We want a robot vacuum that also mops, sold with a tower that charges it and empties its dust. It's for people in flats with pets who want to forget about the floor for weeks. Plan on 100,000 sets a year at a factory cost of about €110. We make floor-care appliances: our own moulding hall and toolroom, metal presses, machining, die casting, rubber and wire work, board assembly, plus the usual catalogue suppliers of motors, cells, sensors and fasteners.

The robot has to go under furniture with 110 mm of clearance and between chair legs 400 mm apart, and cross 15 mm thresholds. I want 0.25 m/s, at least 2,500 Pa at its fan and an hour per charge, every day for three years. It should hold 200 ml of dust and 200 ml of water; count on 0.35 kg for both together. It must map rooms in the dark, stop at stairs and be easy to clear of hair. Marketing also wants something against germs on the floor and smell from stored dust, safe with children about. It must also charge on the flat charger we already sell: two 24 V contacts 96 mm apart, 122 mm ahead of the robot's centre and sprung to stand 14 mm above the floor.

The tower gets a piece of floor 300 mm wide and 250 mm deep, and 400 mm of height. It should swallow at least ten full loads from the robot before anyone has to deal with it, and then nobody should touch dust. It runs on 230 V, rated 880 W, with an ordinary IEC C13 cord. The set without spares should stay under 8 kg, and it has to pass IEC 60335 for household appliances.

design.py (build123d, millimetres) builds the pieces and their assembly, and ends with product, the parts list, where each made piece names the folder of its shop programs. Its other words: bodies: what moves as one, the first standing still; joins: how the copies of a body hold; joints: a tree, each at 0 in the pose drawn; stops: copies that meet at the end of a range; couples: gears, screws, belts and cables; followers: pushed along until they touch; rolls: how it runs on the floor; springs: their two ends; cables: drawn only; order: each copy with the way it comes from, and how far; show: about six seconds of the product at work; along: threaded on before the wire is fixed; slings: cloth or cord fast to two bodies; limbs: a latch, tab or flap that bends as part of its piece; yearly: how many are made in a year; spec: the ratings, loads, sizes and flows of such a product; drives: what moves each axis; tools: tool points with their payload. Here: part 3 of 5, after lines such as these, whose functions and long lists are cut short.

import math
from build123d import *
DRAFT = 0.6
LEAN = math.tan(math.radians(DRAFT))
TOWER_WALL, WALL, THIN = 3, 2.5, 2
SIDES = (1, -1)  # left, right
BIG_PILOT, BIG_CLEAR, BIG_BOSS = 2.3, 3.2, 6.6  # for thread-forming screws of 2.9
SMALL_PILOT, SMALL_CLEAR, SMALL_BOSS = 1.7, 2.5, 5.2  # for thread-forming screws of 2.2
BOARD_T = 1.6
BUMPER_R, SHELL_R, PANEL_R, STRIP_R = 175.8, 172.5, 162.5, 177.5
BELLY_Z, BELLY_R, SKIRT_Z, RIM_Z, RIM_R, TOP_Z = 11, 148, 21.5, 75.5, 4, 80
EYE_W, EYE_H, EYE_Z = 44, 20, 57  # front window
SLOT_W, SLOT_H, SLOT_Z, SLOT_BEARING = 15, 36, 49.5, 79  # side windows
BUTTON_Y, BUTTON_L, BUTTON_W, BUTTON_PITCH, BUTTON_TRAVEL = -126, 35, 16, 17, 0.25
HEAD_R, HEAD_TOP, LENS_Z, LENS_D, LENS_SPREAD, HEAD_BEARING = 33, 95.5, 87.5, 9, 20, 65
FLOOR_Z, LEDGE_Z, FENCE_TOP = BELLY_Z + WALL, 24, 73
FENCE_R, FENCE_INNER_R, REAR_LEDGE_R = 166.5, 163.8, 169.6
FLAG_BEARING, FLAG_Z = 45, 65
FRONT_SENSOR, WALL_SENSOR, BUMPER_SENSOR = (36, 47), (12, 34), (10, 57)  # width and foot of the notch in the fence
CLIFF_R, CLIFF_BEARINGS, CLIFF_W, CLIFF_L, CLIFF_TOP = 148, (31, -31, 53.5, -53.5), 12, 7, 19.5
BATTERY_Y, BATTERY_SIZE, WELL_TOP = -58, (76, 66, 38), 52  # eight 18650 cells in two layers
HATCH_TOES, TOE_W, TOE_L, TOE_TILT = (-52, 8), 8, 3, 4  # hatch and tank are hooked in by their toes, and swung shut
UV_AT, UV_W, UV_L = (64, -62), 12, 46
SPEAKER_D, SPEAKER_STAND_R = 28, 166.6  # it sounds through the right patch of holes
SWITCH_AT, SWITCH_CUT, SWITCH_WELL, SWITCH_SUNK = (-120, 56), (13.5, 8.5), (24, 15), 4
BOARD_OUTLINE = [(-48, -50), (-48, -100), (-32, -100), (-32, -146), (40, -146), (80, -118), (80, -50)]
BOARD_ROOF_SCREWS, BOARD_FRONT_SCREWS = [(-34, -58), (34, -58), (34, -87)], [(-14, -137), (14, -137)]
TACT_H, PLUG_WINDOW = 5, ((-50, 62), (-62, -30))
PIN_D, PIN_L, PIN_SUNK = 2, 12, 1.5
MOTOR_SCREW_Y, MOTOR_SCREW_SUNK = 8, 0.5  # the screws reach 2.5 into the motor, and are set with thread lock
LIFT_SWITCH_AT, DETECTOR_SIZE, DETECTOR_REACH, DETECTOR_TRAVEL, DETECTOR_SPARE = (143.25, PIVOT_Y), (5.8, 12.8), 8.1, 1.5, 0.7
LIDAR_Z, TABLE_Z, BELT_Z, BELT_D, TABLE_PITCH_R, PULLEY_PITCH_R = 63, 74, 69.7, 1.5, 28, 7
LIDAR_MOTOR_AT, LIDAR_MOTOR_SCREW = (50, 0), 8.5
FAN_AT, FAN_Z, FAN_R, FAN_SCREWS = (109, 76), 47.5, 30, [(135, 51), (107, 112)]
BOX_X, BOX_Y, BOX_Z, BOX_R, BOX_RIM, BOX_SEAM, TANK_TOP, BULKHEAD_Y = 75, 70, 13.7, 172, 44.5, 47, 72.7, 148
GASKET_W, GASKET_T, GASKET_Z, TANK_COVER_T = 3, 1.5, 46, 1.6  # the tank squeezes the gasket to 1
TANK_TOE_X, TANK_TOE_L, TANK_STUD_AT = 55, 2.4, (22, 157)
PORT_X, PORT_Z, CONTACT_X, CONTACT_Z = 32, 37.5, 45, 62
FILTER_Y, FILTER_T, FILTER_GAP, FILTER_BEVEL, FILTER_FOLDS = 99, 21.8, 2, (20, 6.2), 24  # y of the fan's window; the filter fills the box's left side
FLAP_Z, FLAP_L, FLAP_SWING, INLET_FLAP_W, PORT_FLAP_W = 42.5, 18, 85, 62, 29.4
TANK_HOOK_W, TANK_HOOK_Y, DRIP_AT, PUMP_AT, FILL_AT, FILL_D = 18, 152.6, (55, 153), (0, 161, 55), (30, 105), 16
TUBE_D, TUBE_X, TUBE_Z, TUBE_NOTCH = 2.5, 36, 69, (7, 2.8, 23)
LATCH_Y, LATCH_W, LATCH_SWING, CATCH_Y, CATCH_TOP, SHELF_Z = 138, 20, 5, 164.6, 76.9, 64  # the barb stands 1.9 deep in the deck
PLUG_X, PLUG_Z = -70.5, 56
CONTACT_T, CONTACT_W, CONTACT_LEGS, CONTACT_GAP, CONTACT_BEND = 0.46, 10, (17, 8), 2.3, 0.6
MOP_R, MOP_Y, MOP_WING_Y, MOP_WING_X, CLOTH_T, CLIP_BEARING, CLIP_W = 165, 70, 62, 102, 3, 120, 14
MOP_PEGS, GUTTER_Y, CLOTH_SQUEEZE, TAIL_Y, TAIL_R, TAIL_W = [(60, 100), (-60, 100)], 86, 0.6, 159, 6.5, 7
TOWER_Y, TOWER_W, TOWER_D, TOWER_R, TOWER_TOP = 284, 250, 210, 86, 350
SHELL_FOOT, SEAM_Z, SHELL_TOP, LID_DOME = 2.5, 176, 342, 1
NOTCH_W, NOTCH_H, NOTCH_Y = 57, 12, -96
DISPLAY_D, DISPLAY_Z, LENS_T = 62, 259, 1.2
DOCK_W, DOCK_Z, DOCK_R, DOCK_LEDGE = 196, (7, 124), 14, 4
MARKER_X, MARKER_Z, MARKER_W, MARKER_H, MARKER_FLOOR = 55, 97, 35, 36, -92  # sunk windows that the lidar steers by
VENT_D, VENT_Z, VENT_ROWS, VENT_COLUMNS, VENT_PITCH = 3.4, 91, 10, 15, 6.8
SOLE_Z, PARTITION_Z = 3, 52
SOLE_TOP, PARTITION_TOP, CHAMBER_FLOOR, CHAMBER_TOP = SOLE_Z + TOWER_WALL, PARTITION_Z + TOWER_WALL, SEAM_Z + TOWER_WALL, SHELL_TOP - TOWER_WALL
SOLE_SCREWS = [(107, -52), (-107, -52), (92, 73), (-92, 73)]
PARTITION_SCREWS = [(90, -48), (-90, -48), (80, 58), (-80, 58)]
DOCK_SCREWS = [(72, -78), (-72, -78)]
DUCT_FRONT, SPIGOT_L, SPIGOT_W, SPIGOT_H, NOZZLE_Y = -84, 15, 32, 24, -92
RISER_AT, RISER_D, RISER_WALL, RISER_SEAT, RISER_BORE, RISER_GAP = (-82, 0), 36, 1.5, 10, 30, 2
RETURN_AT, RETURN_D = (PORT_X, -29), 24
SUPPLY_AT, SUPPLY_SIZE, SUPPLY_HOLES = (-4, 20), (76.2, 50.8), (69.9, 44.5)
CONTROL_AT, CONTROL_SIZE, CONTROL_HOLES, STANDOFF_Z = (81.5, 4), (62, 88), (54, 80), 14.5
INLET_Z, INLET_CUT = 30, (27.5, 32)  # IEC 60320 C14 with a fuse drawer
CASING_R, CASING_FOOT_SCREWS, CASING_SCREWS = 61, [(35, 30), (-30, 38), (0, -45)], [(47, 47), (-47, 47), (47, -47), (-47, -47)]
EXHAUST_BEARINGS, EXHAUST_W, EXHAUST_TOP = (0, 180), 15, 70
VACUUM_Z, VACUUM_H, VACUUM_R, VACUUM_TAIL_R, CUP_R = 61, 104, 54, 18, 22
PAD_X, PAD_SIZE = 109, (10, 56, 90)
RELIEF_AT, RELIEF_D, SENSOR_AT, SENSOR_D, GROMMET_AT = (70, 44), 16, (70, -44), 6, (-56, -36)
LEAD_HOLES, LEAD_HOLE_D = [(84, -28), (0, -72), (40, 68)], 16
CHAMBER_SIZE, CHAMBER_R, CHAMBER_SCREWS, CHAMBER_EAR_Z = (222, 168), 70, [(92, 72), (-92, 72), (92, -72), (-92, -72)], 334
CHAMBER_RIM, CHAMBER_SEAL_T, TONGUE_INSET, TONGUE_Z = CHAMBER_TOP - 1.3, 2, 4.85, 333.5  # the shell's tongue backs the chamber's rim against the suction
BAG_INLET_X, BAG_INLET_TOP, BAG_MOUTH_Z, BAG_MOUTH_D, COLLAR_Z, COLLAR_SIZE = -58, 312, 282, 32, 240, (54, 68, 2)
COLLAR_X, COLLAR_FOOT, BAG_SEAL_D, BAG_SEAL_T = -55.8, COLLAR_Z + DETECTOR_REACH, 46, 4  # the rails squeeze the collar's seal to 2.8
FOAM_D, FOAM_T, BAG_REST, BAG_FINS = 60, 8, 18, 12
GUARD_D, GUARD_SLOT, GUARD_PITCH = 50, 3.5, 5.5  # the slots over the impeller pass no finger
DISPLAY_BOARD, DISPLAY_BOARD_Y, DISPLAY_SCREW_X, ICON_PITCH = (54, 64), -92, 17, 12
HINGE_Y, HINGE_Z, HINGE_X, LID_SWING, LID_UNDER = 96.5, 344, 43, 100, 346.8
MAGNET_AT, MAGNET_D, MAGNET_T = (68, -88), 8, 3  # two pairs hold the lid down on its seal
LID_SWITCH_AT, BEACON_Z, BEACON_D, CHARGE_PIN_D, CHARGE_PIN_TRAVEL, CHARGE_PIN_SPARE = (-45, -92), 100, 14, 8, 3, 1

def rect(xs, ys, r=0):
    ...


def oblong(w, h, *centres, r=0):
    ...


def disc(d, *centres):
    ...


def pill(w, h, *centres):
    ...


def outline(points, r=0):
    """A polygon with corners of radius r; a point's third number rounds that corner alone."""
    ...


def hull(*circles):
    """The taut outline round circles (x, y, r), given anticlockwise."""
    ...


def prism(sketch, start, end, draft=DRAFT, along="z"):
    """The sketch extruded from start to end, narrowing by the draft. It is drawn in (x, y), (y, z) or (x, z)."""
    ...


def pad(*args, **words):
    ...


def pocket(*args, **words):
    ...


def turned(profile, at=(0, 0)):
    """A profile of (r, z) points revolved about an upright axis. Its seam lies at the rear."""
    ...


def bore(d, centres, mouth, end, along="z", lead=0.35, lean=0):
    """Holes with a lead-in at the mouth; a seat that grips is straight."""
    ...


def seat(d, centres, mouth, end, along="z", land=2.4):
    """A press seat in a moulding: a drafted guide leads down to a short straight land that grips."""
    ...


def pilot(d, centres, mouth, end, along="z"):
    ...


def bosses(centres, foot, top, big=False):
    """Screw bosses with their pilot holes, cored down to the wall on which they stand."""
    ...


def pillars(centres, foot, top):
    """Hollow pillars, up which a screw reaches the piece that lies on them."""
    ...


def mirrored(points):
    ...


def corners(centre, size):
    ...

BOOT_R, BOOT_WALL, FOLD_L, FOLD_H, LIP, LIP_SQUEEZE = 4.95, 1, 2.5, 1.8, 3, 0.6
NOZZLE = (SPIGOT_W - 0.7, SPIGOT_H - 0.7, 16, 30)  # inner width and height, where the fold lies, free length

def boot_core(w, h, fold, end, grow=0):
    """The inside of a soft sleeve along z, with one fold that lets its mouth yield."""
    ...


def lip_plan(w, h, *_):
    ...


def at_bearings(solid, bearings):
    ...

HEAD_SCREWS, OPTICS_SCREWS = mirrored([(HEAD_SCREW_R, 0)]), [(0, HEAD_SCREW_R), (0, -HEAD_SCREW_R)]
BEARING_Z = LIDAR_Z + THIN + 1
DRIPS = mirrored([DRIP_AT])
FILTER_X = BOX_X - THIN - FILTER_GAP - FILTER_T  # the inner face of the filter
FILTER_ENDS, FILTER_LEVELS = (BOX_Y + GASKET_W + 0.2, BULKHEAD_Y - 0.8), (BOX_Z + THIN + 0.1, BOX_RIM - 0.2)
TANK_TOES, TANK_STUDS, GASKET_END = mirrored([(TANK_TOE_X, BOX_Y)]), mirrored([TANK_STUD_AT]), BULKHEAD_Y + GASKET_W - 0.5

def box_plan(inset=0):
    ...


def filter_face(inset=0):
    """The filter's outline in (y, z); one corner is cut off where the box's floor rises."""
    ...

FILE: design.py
FLAP_SPRING = dict(wire=0.3, coil_r=1.3, turns=11, pitch=0.32, leg=9, preload=48)  # inlet and suction flap open at 0.2 kPa, and lie wide open at 0.5
PORT_SPRING = dict(wire=0.4, coil_r=1.35, turns=8, pitch=0.42, leg=9, preload=48)
FLAP_LEG_LEAN, FLAP_LEG_RISE, STOP_REACH = 3.5, 20, 6  # degrees: one leg bears on the flap, the other under the box's top


def coil_length(spring):
    return (spring["turns"] + (270 + FLAP_LEG_LEAN + FLAP_LEG_RISE) / 360) * spring["pitch"] + spring["wire"]


def make_inlet_flap(width=INLET_FLAP_W, spring=FLAP_SPRING):
    """Hangs from two stubs on the x axis and swings toward -y. Its spring slides on from -x, and the flap passes beside the spring's fixed leg."""
    with BuildPart() as flap:
        pad(rect((0.55 - width / 2, width / 2), (-FLAP_L, 0)) - rect((-width, coil_length(spring) + 0.4 - width / 2), (-2, 1)), 1, -0.6, 0, "y")
        pad(disc(2), -width / 2 - 1.5, width / 2 + 1.5, 0, "x")
    return flap.part


def make_port_flap():
    return make_inlet_flap(PORT_FLAP_W, PORT_SPRING)


def make_flap_spring(size=FLAP_SPRING):
    """A torsion spring round the flap's axle."""
    wire, r, leg = size["wire"], size["coil_r"], size["leg"]
    half = (coil_length(size) - wire) / 2
    with BuildPart() as spring:
        pad(disc(2 * r + wire) - disc(2 * r - wire), -half - wire / 2, half + wire / 2, 0, "x")
        add(prism(disc(wire - 0.01, (half, -r)), 0, -leg, 0).rotate(Axis.X, FLAP_LEG_LEAN))
        add(prism(disc(wire - 0.01, (-half, -r)), 0, -leg, 0, "y").rotate(Axis.X, -FLAP_LEG_RISE))
    return spring.part


def make_port_spring():
    return make_flap_spring(PORT_SPRING)


def tank_body(inset=0):
    return prism(box_plan(inset), TANK_TOP, BOX_SEAM + inset)


def latch_room(grow=0):
    """The dry bay under the latch's tongue."""
    return rect((-LATCH_W / 2 - 1.4 - grow, LATCH_W / 2 + 1.4 + grow), (LATCH_Y - 1 - grow, BULKHEAD_Y + (THIN + 1 if grow == 0 else 1)))


CONTACT_BEARING = 180 - math.degrees(math.asin(CONTACT_X / BOX_R))
CONTACT_BEARINGS = (CONTACT_BEARING, -CONTACT_BEARING)
TUBE_SEAL_AT = (TUBE_X, BULKHEAD_Y + 1.5 + TUBE_NOTCH[1] / 2)


def make_tank():
    """240 ml of water and the lid of the dust box; pump and leads lie in its dry rear pocket and side channel."""
    floor = BOX_SEAM + THIN
    with BuildPart() as tank:
        add(tank_body())
        dams = [rect((-BOX_X + 5.3, BOX_X), (BULKHEAD_Y, BULKHEAD_Y + THIN)) + latch_room(THIN) - latch_room(), rect((-BOX_X + 5.3, -BOX_X + 7.3), (BOX_Y, BULKHEAD_Y + 1)),
                oblong(TUBE_NOTCH[0] + 4, TUBE_NOTCH[1] + 2.8, TUBE_SEAL_AT), oblong(2, 17, *mirrored([(11, PUMP_AT[1] + 2)]))]
        add(tank_body(THIN) - [prism(dam, BOX_SEAM, top) for dam, top in zip(dams, (TANK_TOP, TANK_TOP, TANK_TOP, PUMP_AT[2]))], mode=Mode.SUBTRACT)
        pocket(disc(11, PUMP_AT[1:]), -14, 14, 0, "x")  # cradle of the pump
        pad(oblong(1.6, 40, (FILTER_X + FILTER_T / 2, sum(FILTER_ENDS) / 2)), BOX_SEAM, BOX_RIM, 0)  # keeps the filter down
        pad(oblong(TOE_W - 0.4, 2 * TANK_TOE_L, *TANK_TOES, r=0.8), BOX_SEAM, floor, 0)
        pocket(oblong(TANK_HOOK_W + 0.8, 2.8, (0, TANK_HOOK_Y + 0.25)) + disc(3.4, *DRIPS) + disc(3.2, *TANK_STUDS), floor, BOX_SEAM, 0)
        pocket(oblong(LATCH_W + 1, 10, (0, BOX_R)), TANK_TOP, SHELF_Z - 3.1)  # its floor stops the latch
        pocket(oblong(*TUBE_NOTCH[:2], TUBE_SEAL_AT), TANK_TOP, TANK_TOP - TUBE_NOTCH[2])  # for the pick-up tube and its seal
        pocket(oblong(TUBE_D + 1, TUBE_NOTCH[1] + 5, TUBE_SEAL_AT), TANK_TOP, TUBE_Z - 2)
        pocket(oblong(2.6, 8, (PLUG_X - 0.9, BOX_Y)), TANK_TOP, PLUG_Z)
        add(at_bearings(prism(oblong(CONTACT_W + 0.2, 8, (0, -BOX_R)), TANK_TOP, TANK_TOP - CONTACT_T - 0.25, 0), CONTACT_BEARINGS), mode=Mode.SUBTRACT)
    return tank.part


def make_tank_cover():
    """Welded onto the tank; its tongue latches the box into the deck."""
    top = TANK_TOP + TANK_COVER_T

    def water(inset):
        return rect((-BOX_X + 7.3 + inset, BOX_X - THIN - 0.15 - inset), (BOX_Y + THIN + 0.15 + inset, BULKHEAD_Y + 0.1 - inset), 1.5) - latch_room(THIN - 0.1 + inset)
    with BuildPart() as cover:
        pad(box_plan(), TANK_TOP, top, 0)
        pad(water(0) - water(1.4), TANK_TOP, TANK_TOP - 1.2, 0)  # tongue that locates it for welding
        pocket(oblong(1.2, 40, *mirrored([(LATCH_W / 2 + 0.6, LATCH_Y + 20)])), TANK_TOP, top, 0)
        pocket(oblong(LATCH_W + 1, 40, (0, LATCH_Y + 20)), TANK_TOP, top, 0)
        tip = BOX_R - 0.4  # the tongue steps down to a shelf, which the thumb presses and pulls
        latch = [(LATCH_Y - 0.5, TANK_TOP), (CATCH_Y - 1.7, TANK_TOP), (CATCH_Y - 1.5, SHELF_Z), (tip, SHELF_Z), (tip - 0.1, SHELF_Z + 3), (tip - 1.3, SHELF_Z + 3),
                 (tip - 1.6, SHELF_Z + 1.6), (CATCH_Y + 0.2, SHELF_Z + 1.6), (CATCH_Y, CATCH_TOP), (CATCH_Y - 0.8, CATCH_TOP), (CATCH_Y - 4.8, top), (LATCH_Y - 0.5, top)]
        plan = oblong(LATCH_W, 70, (0, CATCH_Y))
        add(prism(outline(latch), -LATCH_W, LATCH_W, 0, "x") & (prism(plan, TANK_TOP, SHELF_Z) + prism(plan, TANK_TOP, top, 0) + prism(plan, top, CATCH_TOP)))
        x, y = FILL_AT
        pad(hull((x, y, FILL_D / 2 + 3.5), (x + 20, y, 6.3)), TANK_TOP, TANK_TOP - THIN, 0)
        pocket(hull((x, y, FILL_D / 2 + 2.2), (x + 20, y, 5)), top, top - 1.3, 0)
        bore(FILL_D, [FILL_AT], top - 1.3, TANK_TOP - THIN)
    return cover.part


def make_fill_plug():
    """Lifted by its tab; a pinhole lets air follow the water."""
    r = FILL_D / 2 + 0.3
    with BuildPart() as plug:
        pad(hull((0, 0, r + 1.7), (15, 0, 3.5)) - disc(0.6), 0, 1.2, 0)
        add(turned([(r - 2, 0), (r - 2, -4.5), (r - 0.7, -4.5), (r + 0.3, -3.1), (r, -2.4), (r, 0)]))
    return plug.part


def make_tube_seal():
    """Squeezed into the dam's notch by the cover; the pick-up tube runs through it."""
    width, _, depth = TUBE_NOTCH
    with BuildPart() as seal:
        pad(rect((-width / 2 - 0.35, width / 2 + 0.35), (TANK_TOP - depth - TUBE_Z - 0.5, TANK_TOP - TUBE_Z + 0.6), 0.5) - disc(TUBE_D), 0, 3, 0)
    return seal.part


def make_charging_strip():
    """A clip over the tank's rear wall; its long leg lies outside, at -y. The underside of its bridge is z = 0."""
    half, (long, short) = CONTACT_GAP / 2, CONTACT_LEGS
    with BuildPart() as strip:
        section = rect((-half - CONTACT_T, half + CONTACT_T), (-30, CONTACT_T), CONTACT_BEND + CONTACT_T) - rect((-half, half), (-31, 0), CONTACT_BEND)
        pad(section - rect((-5, 0), (-long, -40)) - rect((0, 5), (-short, -40)), -CONTACT_W / 2, CONTACT_W / 2, 0, "x")
    return strip.part


# ================================================================ mop
CLIP_UNDER = [(-MOP_R + 6, CLOTH_T), (-MOP_R + 1, CLOTH_T), (-SHELL_R - 2.1, SKIRT_Z - 0.5)]


def mop_plan():
    return (disc(2 * MOP_R) & rect((-200, 200), (MOP_WING_Y, 200))) - rect((-MOP_WING_X, MOP_WING_X), (0, MOP_Y), 4)


def clip_window():
    return prism(rect((-4.2, 4.2), (-SHELL_R - 0.1, -SHELL_R + 1.5)), 0, LEDGE_Z + 0.05, 0)


def make_mop_plate():
    top, tip = CLOTH_T + THIN, LEDGE_Z + 3.3
    with BuildPart() as plate:
        pad(mop_plan(), CLOTH_T, top, 0)
        pad(oblong(2 * MOP_WING_X + 30, 1.6, (0, MOP_Y + 4)) + oblong(130, 1.6, (0, MOP_Y + 54)), top, BELLY_Z)
        pad(oblong(1.6, 50, *[(x, MOP_Y + 29) for x in (-60, -20, 20, 60)]), top, BELLY_Z - 1)
        pad(disc(4, *MOP_PEGS), top, FLOOR_Z - 0.1)
        clip = prism(outline(CLIP_UNDER + [(-SHELL_R - 2.1, tip), (-SHELL_R - 0.7, tip), (-SHELL_R + 0.7, LEDGE_Z + 0.7), (-SHELL_R + 0.7, LEDGE_Z + 0.05), (-SHELL_R - 0.1, LEDGE_Z + 0.05),
                                           (-SHELL_R - 0.1, SKIRT_Z), (-MOP_R + 2.2, top), (-MOP_R + 6, top)]), -CLIP_W, CLIP_W, 0, "x")
        clip &= prism(oblong(CLIP_W, 40, (0, -MOP_R)), CLOTH_T, tip)
        clip -= clip_window()
        clip -= [prism(rect((side * 4, side * 10), (-SHELL_R - 0.1, -SHELL_R + 1.5)), LEDGE_Z, tip, 0) for side in SIDES]
        add(at_bearings(clip, (CLIP_BEARING, -CLIP_BEARING)))
        pad(oblong(2.4, 7, *mirrored([(TAIL_W / 2 + 1.4, TAIL_Y)])), top, TAIL_R + 2.6)
        pocket(oblong(TAIL_W + 0.4, 2 * TAIL_R + 0.6, (0, TAIL_Y)), CLOTH_T, top, 0)
        for x, y in DRIPS:  # funnels under the nozzles, and gutters that spread the water over the cloth
            pad(disc(9, (x, y - 1)), CLOTH_T, top + 3)
            add(turned([(0, CLOTH_T), (1.5, CLOTH_T), (1.6, top), (3.5, top + 3), (0, top + 3)], (x, y - 1)), mode=Mode.SUBTRACT)
            pocket(pill(4, y - GUTTER_Y + 3, (x, (y - 1 + GUTTER_Y) / 2)) + pill(110, 4, (x * 1.2, GUTTER_Y)), CLOTH_T, CLOTH_T + 0.8, 0)
        pocket(disc(PIN_D - 0.04, (TAIL_Y, TAIL_R)), -10, 10, 0, "x")
    return plate.part


def make_mop_cloth():
    with BuildPart() as cloth:
        pad(mop_plan() - outline([(-44, 175), (-36, TAIL_Y - 11), (36, TAIL_Y - 11), (44, 175)], 5), 0, CLOTH_T + CLOTH_SQUEEZE, 0)  # the plate presses its pile onto the floor
    return cloth.part


def make_main_board():
    with BuildPart() as board:
        pad(outline(BOARD_OUTLINE) - disc(SMALL_CLEAR, *BOARD_ROOF_SCREWS, *BOARD_FRONT_SCREWS), 0, BOARD_T, 0)
    return board.part


# ================================================================ the tower's shells
def tower_plan(inset=0):
    return oblong(TOWER_W - 2 * inset, TOWER_D - 2 * inset, r=TOWER_R - inset)


def taper(z):
    """How far the tower's skin lies inside its widest plan, which is at the seam."""
    return abs(z - SEAM_Z) * LEAN


def lower_body(inset=0):
    return prism(tower_plan(inset), SEAM_Z, SHELL_FOOT)


def upper_body(inset=0, top=SHELL_TOP):
    return prism(tower_plan(inset), SEAM_Z, top)


def dock_opening(inset=0):
    return prism(rect((inset - DOCK_W / 2, DOCK_W / 2 - inset), (DOCK_Z[0] + inset, DOCK_Z[1] - inset), DOCK_R - inset), -TOWER_D / 2 - 1, -70, 1, "y")


def dock_seat():
    """The opening with the ledge on which the panel lies all round."""
    return dock_opening() - (lower_body(THIN) - dock_opening(DOCK_LEDGE))


def vent_holes(side):
    spots = [((column - (VENT_COLUMNS - 1) / 2) * VENT_PITCH * math.sqrt(3) / 2, VENT_Z + (row - (VENT_ROWS - 1 - column % 2) / 2) * VENT_PITCH)
             for column in range(VENT_COLUMNS) for row in range(VENT_ROWS - column % 2)]
    return prism(disc(VENT_D, *spots), side * (TOWER_W / 2 - 10), side * (TOWER_W / 2 + 1), 0, "x")


INLET_Y = round(TOWER_D / 2 - taper(INLET_Z) - TOWER_WALL + THIN, 2)


def inlet_opening():
    return prism(oblong(*INLET_CUT, (0, INLET_Z), r=2), INLET_Y - 4, INLET_Y, 0, "y") + prism(oblong(32, 37, (0, INLET_Z), r=2.5), INLET_Y, INLET_Y + 3, 0, "y")


def toward_wall(spot, reach):
    """The point that lies further out from the middle of the tower's nearest corner."""
    middle = Vector(math.copysign(TOWER_W / 2 - TOWER_R, spot[0]), math.copysign(TOWER_D / 2 - TOWER_R, spot[1]))
    return tuple(Vector(*spot) + (Vector(*spot) - middle).normalized() * reach)[:2]


def make_lower_shell(vents=SIDES):
    with BuildPart() as shell:
        add(lower_body())
        chamfer(shell.edges().group_by(Axis.Z)[-1], 0.4)
        add(lower_body(TOWER_WALL), mode=Mode.SUBTRACT)
        pad(tower_plan(1.3) - tower_plan(TOWER_WALL), SEAM_Z, SEAM_Z + 2.8, 0)  # lip inside the seam
        add([prism(hull((*spot, 4.5), (*toward_wall(spot, 7), 6)), SOLE_TOP, SOLE_TOP + TOWER_WALL, 0) & lower_body(1) for spot in SOLE_SCREWS])
        pad(disc(BIG_BOSS, *SOLE_SCREWS), SOLE_TOP + 1, SOLE_TOP + 10)
        pilot(BIG_PILOT, SOLE_SCREWS, SOLE_TOP, SOLE_TOP + 10)
        add([dock_seat(), inlet_opening(), *(vent_holes(side) for side in vents)], mode=Mode.SUBTRACT)
    return shell.part


def chamber_plan(inset=0):
    return oblong(CHAMBER_SIZE[0] - 2 * inset, CHAMBER_SIZE[1] - 2 * inset, r=CHAMBER_R - inset)


def finger_notch(grow=0):
    """The hollow under the lid's front edge; its floor slopes out to the skin."""
    half, foot = NOTCH_W / 2 + grow, SHELL_TOP - NOTCH_H - grow
    front = prism(outline([(-half - 2.5, SHELL_TOP + 14), (-half + 2, foot), (half - 2, foot), (half + 2.5, SHELL_TOP + 14)], 5 + grow), -TOWER_D / 2, NOTCH_Y + 9, 0, "y")
    side = [(-TOWER_D / 2, foot - 0.6), (NOTCH_Y + grow - 2.5, foot + 3), (NOTCH_Y + grow - 0.5, foot + 6), (NOTCH_Y + grow, SHELL_TOP), (-TOWER_D / 2, SHELL_TOP)]
    return front & prism(outline(side), -NOTCH_W, NOTCH_W, 0, "x")


DISPLAY_FACE = Pos(0, taper(DISPLAY_Z) - TOWER_D / 2, DISPLAY_Z) * Rot(90 - DRAFT, 0, 0)  # its z points out of the tower
LID_EDGE = TOWER_D / 2 - taper(SHELL_TOP) - HINGE_Y  # how far the lid reaches behind its hinge
LID_FOOT = SHELL_TOP + 0.4
HINGE_WALL_Y = round(HINGE_Y + LID_EDGE * math.cos(math.radians(LID_SWING)) + (LID_FOOT - HINGE_Z) * math.sin(math.radians(LID_SWING)), 2)
HINGE_FLOOR_Z, LUG_W, KNUCKLE_W = HINGE_Z - 8, 4.6, 3.4
LID_SWITCH_Z, LID_PIN_D, MAGNETS = CHAMBER_EAR_Z - 5, 3.5, mirrored([MAGNET_AT])  # the switch lies under the deck, where only the lid's pin reaches it


def display_opening():
    return (prism(disc(DISPLAY_D + 0.3), -LENS_T, 2, 0) + prism(pill(12, 48), -TOWER_WALL - 1, -LENS_T, 0)).moved(DISPLAY_FACE)


def hinge_recess(grow=0):
    return prism(rect((-100, 100), (HINGE_WALL_Y + 0.03 - grow, 120)), SHELL_TOP, HINGE_FLOOR_Z - grow)


def lug_windows():
    """Under the overhang of each lug's eye."""
    return prism(oblong(LUG_W + 1, 2.6, *mirrored([(HINGE_X, HINGE_Y + 2.4)])), HINGE_FLOOR_Z - TOWER_WALL - 0.5, HINGE_FLOOR_Z, 0)


def make_upper_shell():
    with BuildPart() as shell:
        add(upper_body())
        chamfer(shell.edges().group_by(Axis.Z)[0], 0.4)
        add(upper_body(TOWER_WALL, CHAMBER_TOP) - [finger_notch(THIN), hinge_recess(THIN)], mode=Mode.SUBTRACT)
        pocket(tower_plan(1.2), SEAM_Z, SEAM_Z + 2.95, 0)
        add([finger_notch(), display_opening()], mode=Mode.SUBTRACT)
        # the deck under the lid, and the hinge
        add([hinge_recess(), lug_windows()], mode=Mode.SUBTRACT)
        pocket(chamber_plan(TONGUE_INSET), SHELL_TOP, CHAMBER_TOP, 0)
        pad(chamber_plan(WALL + 0.3) - chamber_plan(TONGUE_INSET), CHAMBER_TOP, TONGUE_Z)
        pad(disc(10.2, *CHAMBER_SCREWS), CHAMBER_TOP, CHAMBER_EAR_Z)
        pocket(disc(6.4, *CHAMBER_SCREWS), SHELL_TOP, CHAMBER_EAR_Z + TOWER_WALL)
        pocket(disc(BIG_CLEAR, *CHAMBER_SCREWS), CHAMBER_EAR_Z + TOWER_WALL, CHAMBER_EAR_Z, 0)
        pad(disc(MAGNET_D + 2.6, *MAGNETS), CHAMBER_TOP, CHAMBER_TOP - THIN, 0)
        bore(MAGNET_D + 0.15, MAGNETS, SHELL_TOP, SHELL_TOP - MAGNET_T - 0.1, lead=0.25, lean=LEAN)
        pocket(disc(LID_PIN_D + 1.5, LID_SWITCH_AT), SHELL_TOP, CHAMBER_TOP, 0)
        lug = [(-4.2, -8.5), (1.1, -8.5), (1.1, -8), (2.5, 0), (1.5, 2.05), (-0.2, 2.55), (-1.9, 2), (-4.2, -2)]  # a buttress, down to the floor of the recess
        add(prism(outline([(HINGE_Y + y, HINGE_Z + z) for y, z in lug]), -60, 60, 0, "x") & prism(oblong(LUG_W, 20, *mirrored([(HINGE_X, HINGE_Y)])), HINGE_FLOOR_Z - 0.5, LID_UNDER))
        pocket(disc(PIN_D + 0.1, (HINGE_Y, HINGE_Z)), -60, 60, 0, "x")
    return shell.part


def lid_body():
    reach = TOWER_W / 2 + 5
    with BuildSketch(Plane.YZ) as crown:
        with BuildLine():
            ThreePointArc((0, TOWER_TOP), (reach / 2, TOWER_TOP - LID_DOME / 4), (reach, TOWER_TOP - LID_DOME))
            Polyline((reach, TOWER_TOP - LID_DOME), (reach, SHELL_TOP), (0, SHELL_TOP), (0, TOWER_TOP))
        make_face()
    body = prism(tower_plan(taper(SHELL_TOP)), LID_FOOT, TOWER_TOP + 1) & revolve(crown.sketch, Axis.Z, mode=Mode.PRIVATE)
    return body.fillet(1, body.faces().sort_by(Axis.Z)[-1].outer_wire().edges())


SEAL_Z = SHELL_TOP + 3.7


def seal_plan():
    return chamber_plan(-3.2) - chamber_plan(1.8)


def make_lid():
    knuckles = mirrored([(HINGE_X + side * (LUG_W / 2 + 0.15 + KNUCKLE_W / 2), HINGE_Y + 1.3) for side in SIDES])
    knuckle = [(-2.4, 2.9), (-2.4, -0.8), (-1, -2.3), (1, -2.3), (5, -1.6), (5, 2.9)]
    with BuildPart() as lid:
        add(lid_body())
        pocket(tower_plan(taper(SHELL_TOP) + WALL), LID_FOOT, LID_UNDER)
        # ribs against the suction, seats of the magnets, on which it rests, and knuckles
        for rib, depth in [(oblong(1.8, 200, (x, 0)), 11) for x in range(-75, 76, 25)] + [(oblong(250, 1.8, (0, y)), 10) for y in (-40, 0, 40)]:
            pad(rib & chamber_plan(6), LID_UNDER, LID_UNDER - depth)
        pad(disc(MAGNET_D + 2.6, *MAGNETS), LID_UNDER, SHELL_TOP)
        bore(MAGNET_D + 0.15, MAGNETS, SHELL_TOP, SHELL_TOP + MAGNET_T + 0.1, lead=0.25, lean=LEAN)
        pad(seal_plan(), LID_UNDER, SEAL_Z, 0)
        pad(disc(LID_PIN_D, LID_SWITCH_AT), LID_UNDER, LID_SWITCH_Z + DETECTOR_REACH)
        pocket(oblong(LUG_W + 0.5, 12, *mirrored([(HINGE_X, HINGE_Y + 4)])), LID_FOOT, LID_UNDER)  # the skirt passes the lugs here
        pad(oblong(2.5, 7, *[(x, y - 6) for x, y in knuckles]), LID_UNDER, SHELL_TOP + 1.4)
        add(prism(outline([(HINGE_Y + y, HINGE_Z + z) for y, z in knuckle]), -60, 60, 0, "x") & prism(oblong(KNUCKLE_W, 7.4, *knuckles), LID_UNDER, HINGE_Z - 3))
        pocket(disc(PIN_D - 0.04, (HINGE_Y, HINGE_Z)), -60, 60, 0, "x")
        pocket(oblong(30, 2.6, *mirrored([(70, HINGE_Y)])), LID_FOOT, HINGE_Z + 1.3, 0)  # the hinge pins go in here
    return lid.part


def make_lid_seal():
    with BuildPart() as seal:
        pad(seal_plan(), 0, 5, 0)
    return seal.part


def make_display_lens():
    with BuildPart() as lens:
        pad(disc(DISPLAY_D), -LENS_T, 0, 0)
    return lens.part


MARKERS, PORTS, CHARGE_PINS = mirrored([(MARKER_X, MARKER_Z)]), mirrored([(PORT_X, PORT_Z)]), mirrored([(CONTACT_X, CONTACT_Z)])
COLLAR_Y, CHARGE_PIN_SEAT = -93, -104  # the inner end of the collars on the docking panel, and the outer end of those of the contacts

def make_docking_panel():
    front = -TOWER_D / 2
    with BuildPart() as panel:
        add((lower_body() - lower_body(THIN)) & dock_opening(0.2))
        behind = [prism(oblong(MARKER_W + 2 * THIN, MARKER_H + 2 * THIN, *MARKERS, r=5 + THIN), front, MARKER_FLOOR + THIN, 3, "y"),
                  prism(disc(CHARGE_PIN_D + 4, *CHARGE_PINS) + disc(BEACON_D + 4, (0, BEACON_Z)), front, COLLAR_Y, along="y"),
                  prism(oblong(12, WALL, *[(x, PARTITION_TOP + WALL / 2 + 0.15) for x, _ in DOCK_SCREWS]), front, DOCK_SCREWS[0][1] + 5, 0.5, "y")]
        add([solid & lower_body(1) for solid in behind])
        pocket(oblong(MARKER_W, MARKER_H, *MARKERS, r=5), front, MARKER_FLOOR, 3, "y")
        pocket(oblong(SPIGOT_W + 2.3, SPIGOT_H + 2.3, *PORTS, r=6.1), front, NOZZLE_Y, along="y")
        pad(disc(CHARGE_PIN_D + 4, *CHARGE_PINS), CHARGE_PIN_SEAT + 1.5, CHARGE_PIN_SEAT, 0, "y")
        seat(CHARGE_PIN_D - 0.04, CHARGE_PINS, CHARGE_PIN_SEAT, COLLAR_Y, "y", 2.9)
        pocket(disc(BEACON_D + 0.25, (0, BEACON_Z)), COLLAR_Y, front + taper(BEACON_Z) + THIN + 0.1, along="y")
        pocket(disc(BIG_CLEAR, *DOCK_SCREWS), PARTITION_TOP - 1, PARTITION_TOP + 4, 0)
    return panel.part


# ================================================================ the tower's base and ducts
SUPPLY_SCREWS, CONTROL_SCREWS = corners(SUPPLY_AT, SUPPLY_HOLES), corners(CONTROL_AT, CONTROL_HOLES)
DUCT_HALF = SPIGOT_W / 2 + 1.5
SUCTION, RETURN = (-PORT_X, RISER_AT, RISER_D / 2 + 3), (PORT_X, RETURN_AT, DUCT_HALF - 2)  # port, far end, radius there


def duct_body(duct, inset, top):
    x, end, r = duct
    bend = DUCT_FRONT + DUCT_HALF + 1
    return (prism(rect((x - DUCT_HALF + inset, x + DUCT_HALF - inset), (DUCT_FRONT + inset, bend), 3.5 - inset), SOLE_TOP, top)
            + prism(hull((x, bend, DUCT_HALF - 0.5 - inset), (*end, r - inset)), SOLE_TOP, top))


def spigot_bore(x):
    return prism(oblong(SPIGOT_W - 3.4, SPIGOT_H - 3.4, (x, PORT_Z), r=3.3), DUCT_FRONT - SPIGOT_L, DUCT_FRONT + 4, along="y")


def duct_hood(duct):
    """A hood that is welded onto the soleplate, with a spigot for its nozzle."""
    add(duct_body(duct, 0, PARTITION_Z))
    pad(oblong(SPIGOT_W + 0.2, SPIGOT_H + 0.2, (duct[0], PORT_Z), r=5.1), DUCT_FRONT + 1.5, DUCT_FRONT - SPIGOT_L, 0.5, "y")
    add([duct_body(duct, THIN, PARTITION_Z - THIN), spigot_bore(duct[0])], mode=Mode.SUBTRACT)


def make_suction_elbow():
    with BuildPart() as elbow:
        duct_hood(SUCTION)
        pad(disc(RISER_D + 4.4, RISER_AT), PARTITION_Z, PARTITION_Z + RISER_SEAT)
        pocket(disc(RISER_D + 0.3, RISER_AT), PARTITION_Z + RISER_SEAT, PARTITION_Z)
        pocket(disc(RISER_BORE, RISER_AT), PARTITION_Z, PARTITION_Z - THIN, 0)
    return elbow.part


def make_return_duct():
    top = PARTITION_TOP + TOWER_WALL
    with BuildPart() as duct:
        duct_hood(RETURN)
        pad(disc(RETURN_D, RETURN_AT), PARTITION_Z, top)
        pocket(disc(RETURN_D - 3.4, RETURN_AT), PARTITION_Z - THIN, top)
    return duct.part


def make_nozzle():
    """Its z points at the robot; the lip is cut to the robot's round back, which presses it in."""
    centre, face = (-PORT_X, TOWER_Y + NOZZLE_Y), BOX_R - LIP_SQUEEZE
    with BuildPart() as nozzle:
        add(boot_core(*NOZZLE, BOOT_WALL))
        add(prism(lip_plan(*NOZZLE), 0, 40, 0) & prism(disc(2 * (face + LIP), centre), -30, 30, 0, "y"))
        add(boot_core(*NOZZLE), mode=Mode.SUBTRACT)
        pocket(disc(2 * face, centre), -30, 30, 0, "y")
    return nozzle.part


def make_soleplate():
    """All its screws are reached from below, and it drops out with the supply and the control board."""
    with BuildPart() as sole:
        pad(tower_plan(taper(SOLE_Z) + TOWER_WALL + 0.2), SOLE_Z, SOLE_TOP, 0)
        add([duct_body(duct, THIN + 0.1, SOLE_TOP + 2) - duct_body(duct, THIN + 1.4, SOLE_TOP + 3) for duct in (SUCTION, RETURN)])
        pad(oblong(200, 1.6, (0, 54)), SOLE_TOP, SOLE_TOP + 6)
        pad(oblong(1.6, 38, *mirrored([(45, 73)])), SOLE_TOP, SOLE_TOP + 5)
        pillars(PARTITION_SCREWS, SOLE_Z, PARTITION_Z)
        bosses(SUPPLY_SCREWS + CONTROL_SCREWS, SOLE_TOP, STANDOFF_Z, big=True)
        pocket(disc(BIG_CLEAR, *SOLE_SCREWS), SOLE_Z, SOLE_TOP, 0)
        pocket(disc(6.2, *SOLE_SCREWS), SOLE_Z, SOLE_Z + 1, 0)
    return sole.part


def make_partition():
    """Parts the mains bay from the fan bay."""
    with BuildPart() as partition:
        pad(tower_plan(taper(PARTITION_Z) + TOWER_WALL + 0.3), PARTITION_Z, PARTITION_TOP, 0)
        pad(disc(BIG_BOSS, *CASING_FOOT_SCREWS, *DOCK_SCREWS), PARTITION_Z + 1, PARTITION_Z - 6)
        pilot(BIG_PILOT, CASING_FOOT_SCREWS + DOCK_SCREWS, PARTITION_TOP, PARTITION_Z - 6)
        pad(disc(BIG_BOSS, *PARTITION_SCREWS), PARTITION_TOP - 1, PARTITION_TOP + 6)
        pilot(BIG_PILOT, PARTITION_SCREWS, PARTITION_Z, PARTITION_TOP + 6)
        pad(oblong(1.8, 6, *mirrored([(PAD_X + i * (PAD_SIZE[0] / 2 + 0.6), j * 18) for i in SIDES for j in SIDES])), PARTITION_TOP, PARTITION_TOP + 16)
        pocket(disc(RISER_D + 4.7, RISER_AT) + disc(RETURN_D + 0.2, RETURN_AT) + disc(LEAD_HOLE_D, *LEAD_HOLES), PARTITION_Z, PARTITION_TOP, 0)
    return partition.part


RISER_L = SEAM_Z - PARTITION_Z - 2 * RISER_GAP


def make_riser():
    with BuildPart() as riser:
        pad(disc(RISER_D) - disc(RISER_D - 2 * RISER_WALL), 0, RISER_L, 0)
    return riser.part


def make_riser_seal():
    with BuildPart() as seal:
        pad(disc(RISER_D) - disc(RISER_BORE), 0, 3, 0)
    return seal.part


def casing_body(inset=0):
    return prism(disc(2 * (CASING_R - inset)), SEAM_Z, PARTITION_TOP + inset)


def exhaust_notches():
    return at_bearings(prism(oblong(EXHAUST_W, 12, (0, -CASING_R)), PARTITION_TOP, EXHAUST_TOP), EXHAUST_BEARINGS)


def make_fan_casing():
    floor = PARTITION_TOP + TOWER_WALL
    with BuildPart() as casing:
        add(casing_body())
        for x, y in CASING_SCREWS:
            pad(hull((x, y, 4.5), (x * 0.85, y * 0.85, 8)), SEAM_Z, SEAM_Z - TOWER_WALL, 0)
        add(casing_body(TOWER_WALL), mode=Mode.SUBTRACT)
        pad(disc(BIG_BOSS, *CASING_SCREWS), SEAM_Z - 1, SEAM_Z - 9)
        pilot(BIG_PILOT, CASING_SCREWS, SEAM_Z, SEAM_Z - 9)
        pad(disc(2 * CUP_R + 4), floor, floor + 7)
        pocket(disc(2 * CUP_R + 0.1), floor + 7, floor)
        add(exhaust_notches(), mode=Mode.SUBTRACT)
        pocket(disc(RETURN_D + 0.2, RETURN_AT) + disc(BIG_CLEAR, *CASING_FOOT_SCREWS), PARTITION_TOP, floor, 0)
    return casing.part


def make_motor_cup():
    foot = PARTITION_TOP + TOWER_WALL
    with BuildPart() as cup:
        add(turned([(8, foot), (CUP_R + 0.3, foot), (CUP_R + 0.45, VACUUM_Z + 8), (VACUUM_TAIL_R - 0.3, VACUUM_Z + 8), (VACUUM_TAIL_R - 0.45, VACUUM_Z), (8.1, VACUUM_Z)]))
    return cup.part


def make_motor_gasket():
    """Centres the shroud in the casing and seals it to the bag chamber's floor."""
    top, outer = VACUUM_Z + VACUUM_H, CASING_R - TOWER_WALL + 0.35
    with BuildPart() as gasket:
        add(turned([(26, top), (VACUUM_R - 0.5, top), (VACUUM_R - 0.35, top - 8), (outer, top - 8), (outer - 0.2, top + 4), (31, top + 4), (30, SEAM_Z + 1.3), (26.3, SEAM_Z + 1.3)]))
    return gasket.part


def make_sound_pad():
    with BuildPart() as foam:
        pad(oblong(*PAD_SIZE[1:], r=4), 0, PAD_SIZE[0], 0)
    return foam.part


# ================================================================ bag chamber
DISPLAY_SCREWS = mirrored([(DISPLAY_SCREW_X, DISPLAY_Z)])


def chimney_plan(inset=0):
    return hull((BAG_INLET_X - 5, -18, 4 - inset), (BAG_INLET_X - 5, 18, 4 - inset), (*RISER_AT, 20.5 - inset))


def make_bag_chamber():
    rows = range(-int(GUARD_D / 2 / GUARD_PITCH), int(GUARD_D / 2 / GUARD_PITCH) + 1)
    slots = (oblong(GUARD_SLOT, GUARD_D, *[(k * GUARD_PITCH, 0) for k in rows]) & disc(GUARD_D)) - oblong(GUARD_D, THIN)
    rest = CHAMBER_FLOOR + BAG_REST
    with BuildPart() as chamber:
        pad(chamber_plan(), CHAMBER_EAR_Z, SEAM_Z)
        pad(chamber_plan(), CHAMBER_EAR_Z, CHAMBER_RIM)
        for spot in CHAMBER_SCREWS:
            pad(hull((*spot, 4.3), (*toward_wall(spot, -10), 8)), CHAMBER_EAR_Z, CHAMBER_EAR_Z - TOWER_WALL, 0)
        pocket(chamber_plan(WALL + 0.2), CHAMBER_RIM, CHAMBER_FLOOR)
        pad(disc(BIG_BOSS, *CHAMBER_SCREWS), CHAMBER_EAR_Z - 1, CHAMBER_EAR_Z - 9)
        pilot(BIG_PILOT, CHAMBER_SCREWS, CHAMBER_EAR_Z, CHAMBER_EAR_Z - 9)
        pad(chimney_plan(-0.6), CHAMBER_FLOOR, COLLAR_Z)
        pad(chimney_plan(1.25), COLLAR_Z, COLLAR_Z + 2.8, 0)
        pocket(chimney_plan(WALL), COLLAR_Z + 2.8, CHAMBER_FLOOR)
        pad(disc(RISER_D + 4.4, RISER_AT), SEAM_Z, SEAM_Z - RISER_SEAT)
        pocket(disc(RISER_D + 0.3, RISER_AT), SEAM_Z - RISER_SEAT, SEAM_Z)
        pad(disc(FOAM_D + 3.6), CHAMBER_FLOOR, CHAMBER_FLOOR + FOAM_T)
        add(at_bearings(prism(rect((-0.9, 0.9), (-FOAM_D / 2 - 20, -FOAM_D / 2 - 0.4)), CHAMBER_FLOOR, rest), range(0, 360, 360 // BAG_FINS)))  # the air passes between these, under the bag
        pad(oblong(1.8, 56, (58, 0), (74, 0)), CHAMBER_FLOOR, rest)
        pocket(disc(FOAM_D), CHAMBER_FLOOR + FOAM_T, CHAMBER_FLOOR)
        pocket(slots + disc(RISER_BORE, RISER_AT) + disc(BIG_CLEAR, *CASING_SCREWS) + disc(RELIEF_D, RELIEF_AT) + disc(SENSOR_D, SENSOR_AT) + disc(5, GROMMET_AT),
               SEAM_Z, CHAMBER_FLOOR, 0)
        pocket(disc(9, GROMMET_AT), CHAMBER_FLOOR, SEAM_Z + 1.5, 0)
        x, y = LID_SWITCH_AT
        pad(rect((x - 9.5, x + 9.5), (y - 5, y + 10.3), 1) - oblong(*DETECTOR_SIZE[::-1], LID_SWITCH_AT), LID_SWITCH_Z, LID_SWITCH_Z + THIN, 0)
        pad(disc(SMALL_BOSS, *DISPLAY_SCREWS), -CHAMBER_SIZE[1] / 2 + 1.5, DISPLAY_BOARD_Y, along="y")
        pilot(SMALL_PILOT, DISPLAY_SCREWS, DISPLAY_BOARD_Y, -CHAMBER_SIZE[1] / 2 + 0.5, "y")
    return chamber.part


def make_chamber_seal():
    with BuildPart() as seal:
        pad(chamber_plan(-0.4) - chamber_plan(WALL + 0.2), 0, CHAMBER_SEAL_T, 0)
    return seal.part


def make_bag_seal():
    with BuildPart() as seal:
        pad(disc(BAG_SEAL_D) - disc(BAG_MOUTH_D), 0, BAG_SEAL_T, 0)
    return seal.part


def bag_mouth():
    return prism(disc(BAG_MOUTH_D, (0, BAG_MOUTH_Z)), BAG_INLET_X + 0.5, BAG_INLET_X - 6, along="x")


def make_bag_inlet():
    """Caps the chimney and turns the air into the bag. The collar slides down its rails, which press the collar's seal onto it, and onto the bag switch."""
    width, _, thick = COLLAR_SIZE
    face, front, half, floor = BAG_INLET_X, COLLAR_X + thick, width / 2 + 0.2, COLLAR_Z + THIN
    lean = (BAG_INLET_TOP - COLLAR_FOOT) * LEAN
    with BuildPart() as inlet:
        pad(chimney_plan(-1), COLLAR_Z, BAG_INLET_TOP)
        pad(rect((face - 3.2, front + 3.9), (-half - 3.5, half + 3.5)), COLLAR_Z, BAG_INLET_TOP)
        pocket(rect((face - 0.9, front + lean), (-half - lean, half + lean)), BAG_INLET_TOP, floor)
        pocket(rect((front - 2, front + 10), (-half + 4, half - 4)), BAG_INLET_TOP, floor)
        pad(oblong(front + 1 - face, 1.8, *[((face + front - 1.4) / 2, side * 18) for side in SIDES]), floor, COLLAR_FOOT)  # the collar stands on these
        pocket(oblong(*DETECTOR_SIZE, (COLLAR_X + thick / 2, 0)), COLLAR_Z, floor, 0)
        pocket(chimney_plan(1.2), COLLAR_Z, BAG_INLET_TOP - THIN)
        add(bag_mouth(), mode=Mode.SUBTRACT)
    return inlet.part


def make_carbon_filter():
    with BuildPart() as foam:
        pad(disc(FOAM_D + 2), 0, FOAM_T, 0)
    return foam.part


def make_control_board():
    with BuildPart() as board:
        pad(oblong(*CONTROL_SIZE) - disc(BIG_CLEAR, *corners((0, 0), CONTROL_HOLES)), 0, BOARD_T, 0)
    return board.part


def make_display_board():
    with BuildPart() as board:
        pad(oblong(*DISPLAY_BOARD) - disc(SMALL_CLEAR, *mirrored([(DISPLAY_SCREW_X, 0)])), 0, BOARD_T, 0)
    return board.part


# ================================================================ standard parts
SCREWS = {"TAPPING 2.9x9.5": (2.9, 9.5, 5.5, 2.4), "TAPPING 2.2x6.5": (2.2, 6.5, 4.2, 1.8), "TAPPING 2.2x9.5": (2.2, 9.5, 4.2, 1.8),
          "ISO7045 M2.5x4": (2.5, 4, 5, 2.1), "ISO7045 M2x4": (2, 4, 4, 1.6)}  # thread, length, head's diameter and height


def pan_screw(size):
    d, length, head_d, head_h = SCREWS[size]
    tip, point = (d / 10, 0.8 * d) if size.startswith("TAPPING") else (0.38 * d, 0.12 * d)
    with BuildPart() as screw:
        add(turned([(0, -length), (tip, -length), (d / 2, point - length), (d / 2, 0), (head_d / 2, 0), (head_d / 2, head_h / 2), (head_d / 3, head_h), (0, head_h)]))
        pocket(oblong(head_d / 2, d / 5) + oblong(d / 5, head_d / 2), head_h, head_h / 3, 0)
    return screw.part


def countersunk_screw(d, length):
    with BuildPart() as screw:
        add(turned([(0, -length), (0.1, -length), (d / 2, 1.2 * d - length), (d / 2, -d / 2), (d, 0), (0, 0)]))
        pocket(oblong(d, d / 5) + oblong(d / 5, d), 0, -d / 3, 0)
    return screw.part


def dowel(d, length):
    with BuildPart() as pin:
        add(turned([(0, 0), (d / 2 - 0.2, 0), (d / 2, 0.2), (d / 2, length - 0.2), (d / 2 - 0.2, length), (0, length)]))
    return pin.part


def ring(bore_d, outer_d, height):
    with BuildPart() as part:
        pad(disc(outer_d) - disc(bore_d), 0, height, 0)
        chamfer(part.edges().filter_by(GeomType.CIRCLE), 0.25)
    return part.part


def make_foot():
    with BuildPart() as foot:
        add(turned([(0, 0), (5, 0), (4.2, -SOLE_Z), (0, -SOLE_Z)]))
    return foot.part


# ================================================================ bought units of the robot
WHEEL_MOTOR = dict(d=27.7, length=32.6, boss=(10, 2), shaft=(2.3, 8), thread=2.5, pitch=0.45, screws=MOTOR_SCREW_Y)
ROLLER_MOTOR = dict(WHEEL_MOTOR, length=37.8, shaft=(2.3, 12))
BRUSH_MOTOR = dict(WHEEL_MOTOR, d=32, length=19.5, boss=(8, 2), shaft=(2, 8))
LIDAR_MOTOR = dict(d=24.4, length=12.3, boss=(6, 1.2), shaft=(2, 8), thread=2, pitch=0.4, screws=LIDAR_MOTOR_SCREW)
TAB_SPREAD = 0.66  # of the radius


def motor_can(motor, encoder=False):
    """Its face is z = 0, its screws and terminals lie on the x axis."""
    r, back, (boss_d, boss_h) = motor["d"] / 2, -motor["length"], motor["boss"]
    with BuildPart() as can:
        add(turned([(0, boss_h), (boss_d / 2, boss_h), (boss_d / 2, 0), (r - 0.7, 0), (r, -0.7), (r, back + 3), (r - 0.5, back + 3), (r - 0.5, back), (4, back), (4, back - 2), (0, back - 2)]))
        pad(oblong(0.4, 2.6, *mirrored([(TAB_SPREAD * r, 0)])), back, back - (5 if r > 13 else 2.5), 0)
        if encoder:
            pad(disc(2 * r - 1), back - 2, back - 3.2, 0)  # board with two Hall sensors
            pad(oblong(4, 1.6, (0, 9), (0, -9)), back - 3.2, back - 7, 0)
        pocket(disc(motor["shaft"][0] + 0.04), boss_h, back - 4 if encoder else -3, 0)
        pocket(disc(motor["thread"], *mirrored([(motor["screws"], 0)])), 0, -3, 0)
    return can.part


def motor_shaft(motor, encoder=False):
    (d, length), back = motor["shaft"], -motor["length"]
    tail = back - 4 if encoder else -motor["boss"][1] - 0.9
    with BuildPart() as shaft:
        add(turned([(0, length), (d / 2 - 0.2, length), (d / 2, length - 0.2), (d / 2, tail), (0, tail)]))
        if encoder:
            pad(disc(14), back - 3.4, back - 6.6, 0)  # magnet disc
    return shaft.part


def make_lidar_belt():
    with BuildPart() as belt:
        path = hull((0, 0, TABLE_PITCH_R), (*LIDAR_MOTOR_AT, PULLEY_PITCH_R)).wire()
        with BuildSketch(Plane(path @ 0, z_dir=path % 0)):
            Circle(BELT_D / 2)
        sweep(path=path)
    return belt.part


def make_lidar_optics():
    """Laser, lens and line sensor on their board, with the receiving coil below; it looks along -y."""
    foot = TABLE_Z + THIN
    with BuildPart() as optics:
        pad(oblong(24, 52, r=4), foot, foot + 4, 0)
        pad(rect((-24, 24), (-15, -4), 1), foot + 2, LENS_Z + 4.5, 0)
        barrels = prism(disc(LENS_D - 0.6, *mirrored([(LENS_SPREAD, LENS_Z)])), -14, -30, 0, "y")
        add(barrels & prism(disc(2 * HEAD_R - 4.8), foot, HEAD_TOP, 0))
        pad(disc(12), foot, BEARING_Z + 3, 0)
        pocket(disc(2, *OPTICS_SCREWS), foot, foot + 3.5, 0)
    return optics.part


def make_lidar_coupler():
    top = LIDAR_Z + THIN
    with BuildPart() as coupler:
        add(turned([(0, LIDAR_Z - 3), (3.7, LIDAR_Z - 3), (3.95, LIDAR_Z - 2.5), (3.95, top), (7, top), (7, top + 0.8), (6, top + 0.8), (6, BEARING_Z + 2), (0, BEARING_Z + 2)]))
    return coupler.part


FAN_CASE_TOP, FAN_SNOUT = FAN_Z + 18.5, ((FAN_AT[0], 148), (56, 74))


def make_blower_case():
    (x0, x1), (y0, y1) = FAN_SNOUT
    with BuildPart() as case:
        pad(disc(2 * FAN_R, FAN_AT) + rect((x0, x1), (y0, y1)), FAN_Z, FAN_CASE_TOP, 0)
        for x, y in FAN_SCREWS:
            pad(hull((x, y, 4), (*FAN_AT, 6)), FAN_Z, FAN_Z + WALL, 0)
        add(turned([(0, FAN_CASE_TOP), (17, FAN_CASE_TOP), (16, FAN_CASE_TOP + 7), (0, FAN_CASE_TOP + 7)], FAN_AT))  # motor and its driver
        pocket(disc(2 * FAN_R - 3, FAN_AT) + rect((x0, x1 + 1), (y0 + 1.5, y1 - 1.5)), FAN_Z + 1.5, FAN_CASE_TOP - 1.5, 0)
        pocket(disc(22, FAN_AT) + disc(BIG_CLEAR, *FAN_SCREWS), FAN_Z, FAN_Z + WALL, 0)
        pocket(disc(3.04, FAN_AT), FAN_CASE_TOP - 2, FAN_CASE_TOP + 5, 0)
    return case.part


def impeller_vanes(eye_r, tip_r, foot, top, count):
    vane = prism(outline([(eye_r, -0.4), (tip_r * 0.8, tip_r * 0.57), (tip_r * 0.8 - 0.6, tip_r * 0.57 + 0.6), (eye_r, 0.7)]), foot, top, 0)
    return at_bearings(vane, range(0, 360, 360 // count))


def make_blower_impeller():
    with BuildPart() as impeller:
        add(turned([(0, FAN_Z + 7), (4, FAN_Z + 11), (25, FAN_Z + 12), (25, FAN_Z + 13.2), (5, FAN_Z + 13.2), (5, FAN_CASE_TOP - 1.7), (1.5, FAN_CASE_TOP - 1.7),
                    (1.5, FAN_CASE_TOP + 4.9), (0, FAN_CASE_TOP + 4.9)]))
        add(impeller_vanes(10, 25, FAN_Z + 3, FAN_Z + 12.5, 9))
    return impeller.part


def make_battery():
    w, length, h = BATTERY_SIZE
    cell = h / 2
    with BuildPart() as pack:
        cells = disc(cell, *[((k - 1.5) * cell, (row + 0.5) * cell) for k in range(4) for row in range(2)])
        pad(cells + rect((-w / 2 + 1.5, w / 2 - 1.5), (1.5, h - 1.5), cell / 2 - 1), -length / 2, length / 2, 0, "y")
    return pack.part


def make_cliff_sensor():
    with BuildPart() as sensor:
        pad(oblong(CLIFF_W, CLIFF_L), CLIFF_TOP, FLOOR_Z + 1.2, 0)
        barb = [(CLIFF_W / 2 + 0.7, CLIFF_TOP - THIN - 0.1), (CLIFF_W / 2 - 0.1, FLOOR_Z + 1.4)]
        pad(outline(barb + [(-x, z) for x, z in barb[::-1]]), 1.5, -1.5, 0, "y")
        pad(oblong(CLIFF_W + 2, CLIFF_L + 2), CLIFF_TOP, CLIFF_TOP + 1.2, 0)
        pad(oblong(8, 4.5), CLIFF_TOP + 1.2, CLIFF_TOP + 4.4, 0)  # keyed plug
        pocket(disc(3.4, *mirrored([(2.8, 0)])), FLOOR_Z + 1.2, FLOOR_Z + 2.7, 0)
    return sensor.part


def fence_unit(size, depth):
    """The case of a sensor that slides down into a notch of the fence."""
    (width, foot), top = size, FENCE_TOP - 0.2
    for inner, outer, w in ((FENCE_INNER_R - depth, FENCE_INNER_R - 0.05, width + 3), (FENCE_INNER_R - 1, FENCE_R + 1, width - 1), (FENCE_R + 0.05, FENCE_R + 1.2, width + 3)):
        add(turned([(inner, foot), (outer, foot), (outer, top), (inner, top)]) & prism(rect((-w / 2, w / 2), (-200, -100)), foot, top, 0))


def make_front_sensor():
    with BuildPart() as sensor:
        fence_unit(FRONT_SENSOR, 6)
        pocket(disc(6, (-11, EYE_Z), (0, EYE_Z), (11, EYE_Z)), -FENCE_R - 2, -FENCE_R + 2, 0, "y")
    return sensor.part


def make_wall_sensor():
    with BuildPart() as sensor:
        fence_unit(WALL_SENSOR, 5)
        pocket(disc(6, (0, SLOT_Z - 8), (0, SLOT_Z + 8)), -FENCE_R - 2, -FENCE_R + 2, 0, "y")
    return sensor.part


def make_bumper_sensor():
    with BuildPart() as sensor:
        fence_unit(BUMPER_SENSOR, 5)
        pocket(oblong(BUMPER_SENSOR[0] + 6, 3.6, (0, FLAG_Z)), -FENCE_R - 2, -FENCE_INNER_R + 1, 0, "y")  # the bumper's flag breaks the beam here
    return sensor.part


def make_receiver():
    with BuildPart() as receiver:
        add(turned([(0, 0), (2, -0.5), (2.97, -2), (2.97, -11), (0, -11)]))
    return receiver.part


def make_detector():
    """Its flange seats at z = 0 and its plunger points to +z."""
    with BuildPart() as body:
        pad(oblong(DETECTOR_SIZE[0] - 0.1, DETECTOR_SIZE[1] - 0.1), 0, 5, 0)
        barb = [(DETECTOR_SIZE[1] / 2 + 0.4, THIN + 0.05), (DETECTOR_SIZE[1] / 2 - 0.1, 4.8)]
        pad(outline(barb + [(-y, z) for y, z in barb[::-1]]), -1.5, 1.5, 0, "x")
        pad(oblong(DETECTOR_SIZE[0] + 1.6, DETECTOR_SIZE[1] + 1.6), 0, -1, 0)
        pad(oblong(0.5, 1.2, (0, 4), (0, -4)), -1, -4, 0)
        pocket(disc(2.6), 5, 0.9 - DETECTOR_SPARE, 0)
    return body.part


def make_detector_plunger():
    with BuildPart() as plunger:
        add(turned([(0, 1), (1.25, 1), (1.25, DETECTOR_REACH - 0.6), (0.6, DETECTOR_REACH), (0, DETECTOR_REACH)]))
    return plunger.part


def make_uv_lamp():
    with BuildPart() as lamp:
        pad(oblong(UV_W + 0.01, UV_L + 0.01), FLOOR_Z, BELLY_Z + 0.3)
        pad(oblong(UV_W + 3, UV_L + 3, r=1.5), FLOOR_Z, FLOOR_Z + 6, 0)
        pocket(oblong(UV_W - 4, UV_L - 6, r=2), BELLY_Z + 0.3, BELLY_Z + 1, 0)  # quartz window
    return lamp.part


def make_speaker():
    """It sounds toward -z."""
    r = SPEAKER_D / 2 - 0.03
    with BuildPart() as speaker:
        add(turned([(0, 1.2), (4.9, 2), (r - 2, 0.6), (r - 2, 0), (r, 0), (r, 1.1), (r - 2.3, 1.1), (11, 3.1), (6.75, 3.1), (6.75, 5), (0, 5)]))
    return speaker.part


def make_rocker_housing():
    length, width = SWITCH_CUT
    with BuildPart() as housing:
        pad(oblong(15, 10.5, r=0.8), 0, 1.5, 0)
        pad(oblong(length - 0.2, width - 0.2), 0, -10.5, 0)
        for side in SIDES:
            pad(outline([(side * (length / 2 - 0.5), -THIN - 0.05), (side * (length / 2 + 0.5), -THIN - 0.05), (side * (length / 2 - 0.5), -7)]), 2, -2, 0, "y")
        pad(oblong(0.5, 2.8, (0, 0), (4, 0)), -10.5, -16.5, 0)
        pocket(oblong(11.4, 6.6), 1.5, -4, 0)
    return housing.part


def make_rocker():
    with BuildPart() as rocker:
        pad(outline([(-5, 1.7), (0, 2.3), (4.4, 3.7), (5.2, 0), (0, -1.6), (-4.6, -1.9)]), 3.2, -3.2, 0, "y")
    return rocker.part


def make_tact_switch():
    with BuildPart() as body:
        pad(oblong(6, 6), 0, 3.5, 0)
        pad(oblong(9, 0.7, (0, 2.25), (0, -2.25)), 0, 0.3, 0)
        pocket(disc(3.7), 3.5, 2.7 - BUTTON_TRAVEL, 0)
    return body.part


def make_tact_button():
    with BuildPart() as button:
        pad(disc(3.5), 2.7, TACT_H, 0)
    return button.part


def make_air_filter():
    """Upright bars and level folds of paper in a wedge-shaped frame; the air runs along the folds to the fan's window."""
    xs, (z0, z1) = (FILTER_X, FILTER_X + FILTER_T), FILTER_LEVELS
    pitch, middle, depth = (z1 - z0 - 4) / FILTER_FOLDS, FILTER_X + FILTER_T / 2 + 0.6, FILTER_T - 2.6
    paper = oblong(depth, z1 - z0 - 2, (middle, (z0 + z1) / 2)) - oblong(depth, pitch - 0.3, *[(middle + SIDES[k % 2] * 0.3, z0 + 2 + (k + 0.5) * pitch) for k in range(FILTER_FOLDS)])
    bars = oblong(1.2, 2 * z1, *[(sum(FILTER_ENDS) / 2 + k * 14, z0) for k in range(-2, 3)])
    with BuildPart() as frame:
        pad(filter_face() - filter_face(GASKET_W - 0.5), *xs, 0, "x")
        add(prism(paper, *FILTER_ENDS, 0, "y") & prism(filter_face(1), *xs, 0, "x"))
        pad(bars & filter_face(1), FILTER_X, FILTER_X + 1.2, 0, "x")
        add(prism(rect(xs, (0, 200)), BOX_RIM, z0), mode=Mode.INTERSECT)
    return frame.part


PUMP_PORTS = [(3.2, 0), (-1.6, -2.8), (-1.6, 2.8)]  # the inlet and the two outlets


def make_pump():
    with BuildPart() as pump:
        add(turned([(0, -17), (4.9, -17), (4.9, -14), (5.47, -14), (5.47, 15), (0, 15)]))
        pad(disc(1.9, *PUMP_PORTS), 15, 19, 0)  # barbs
    return pump.part
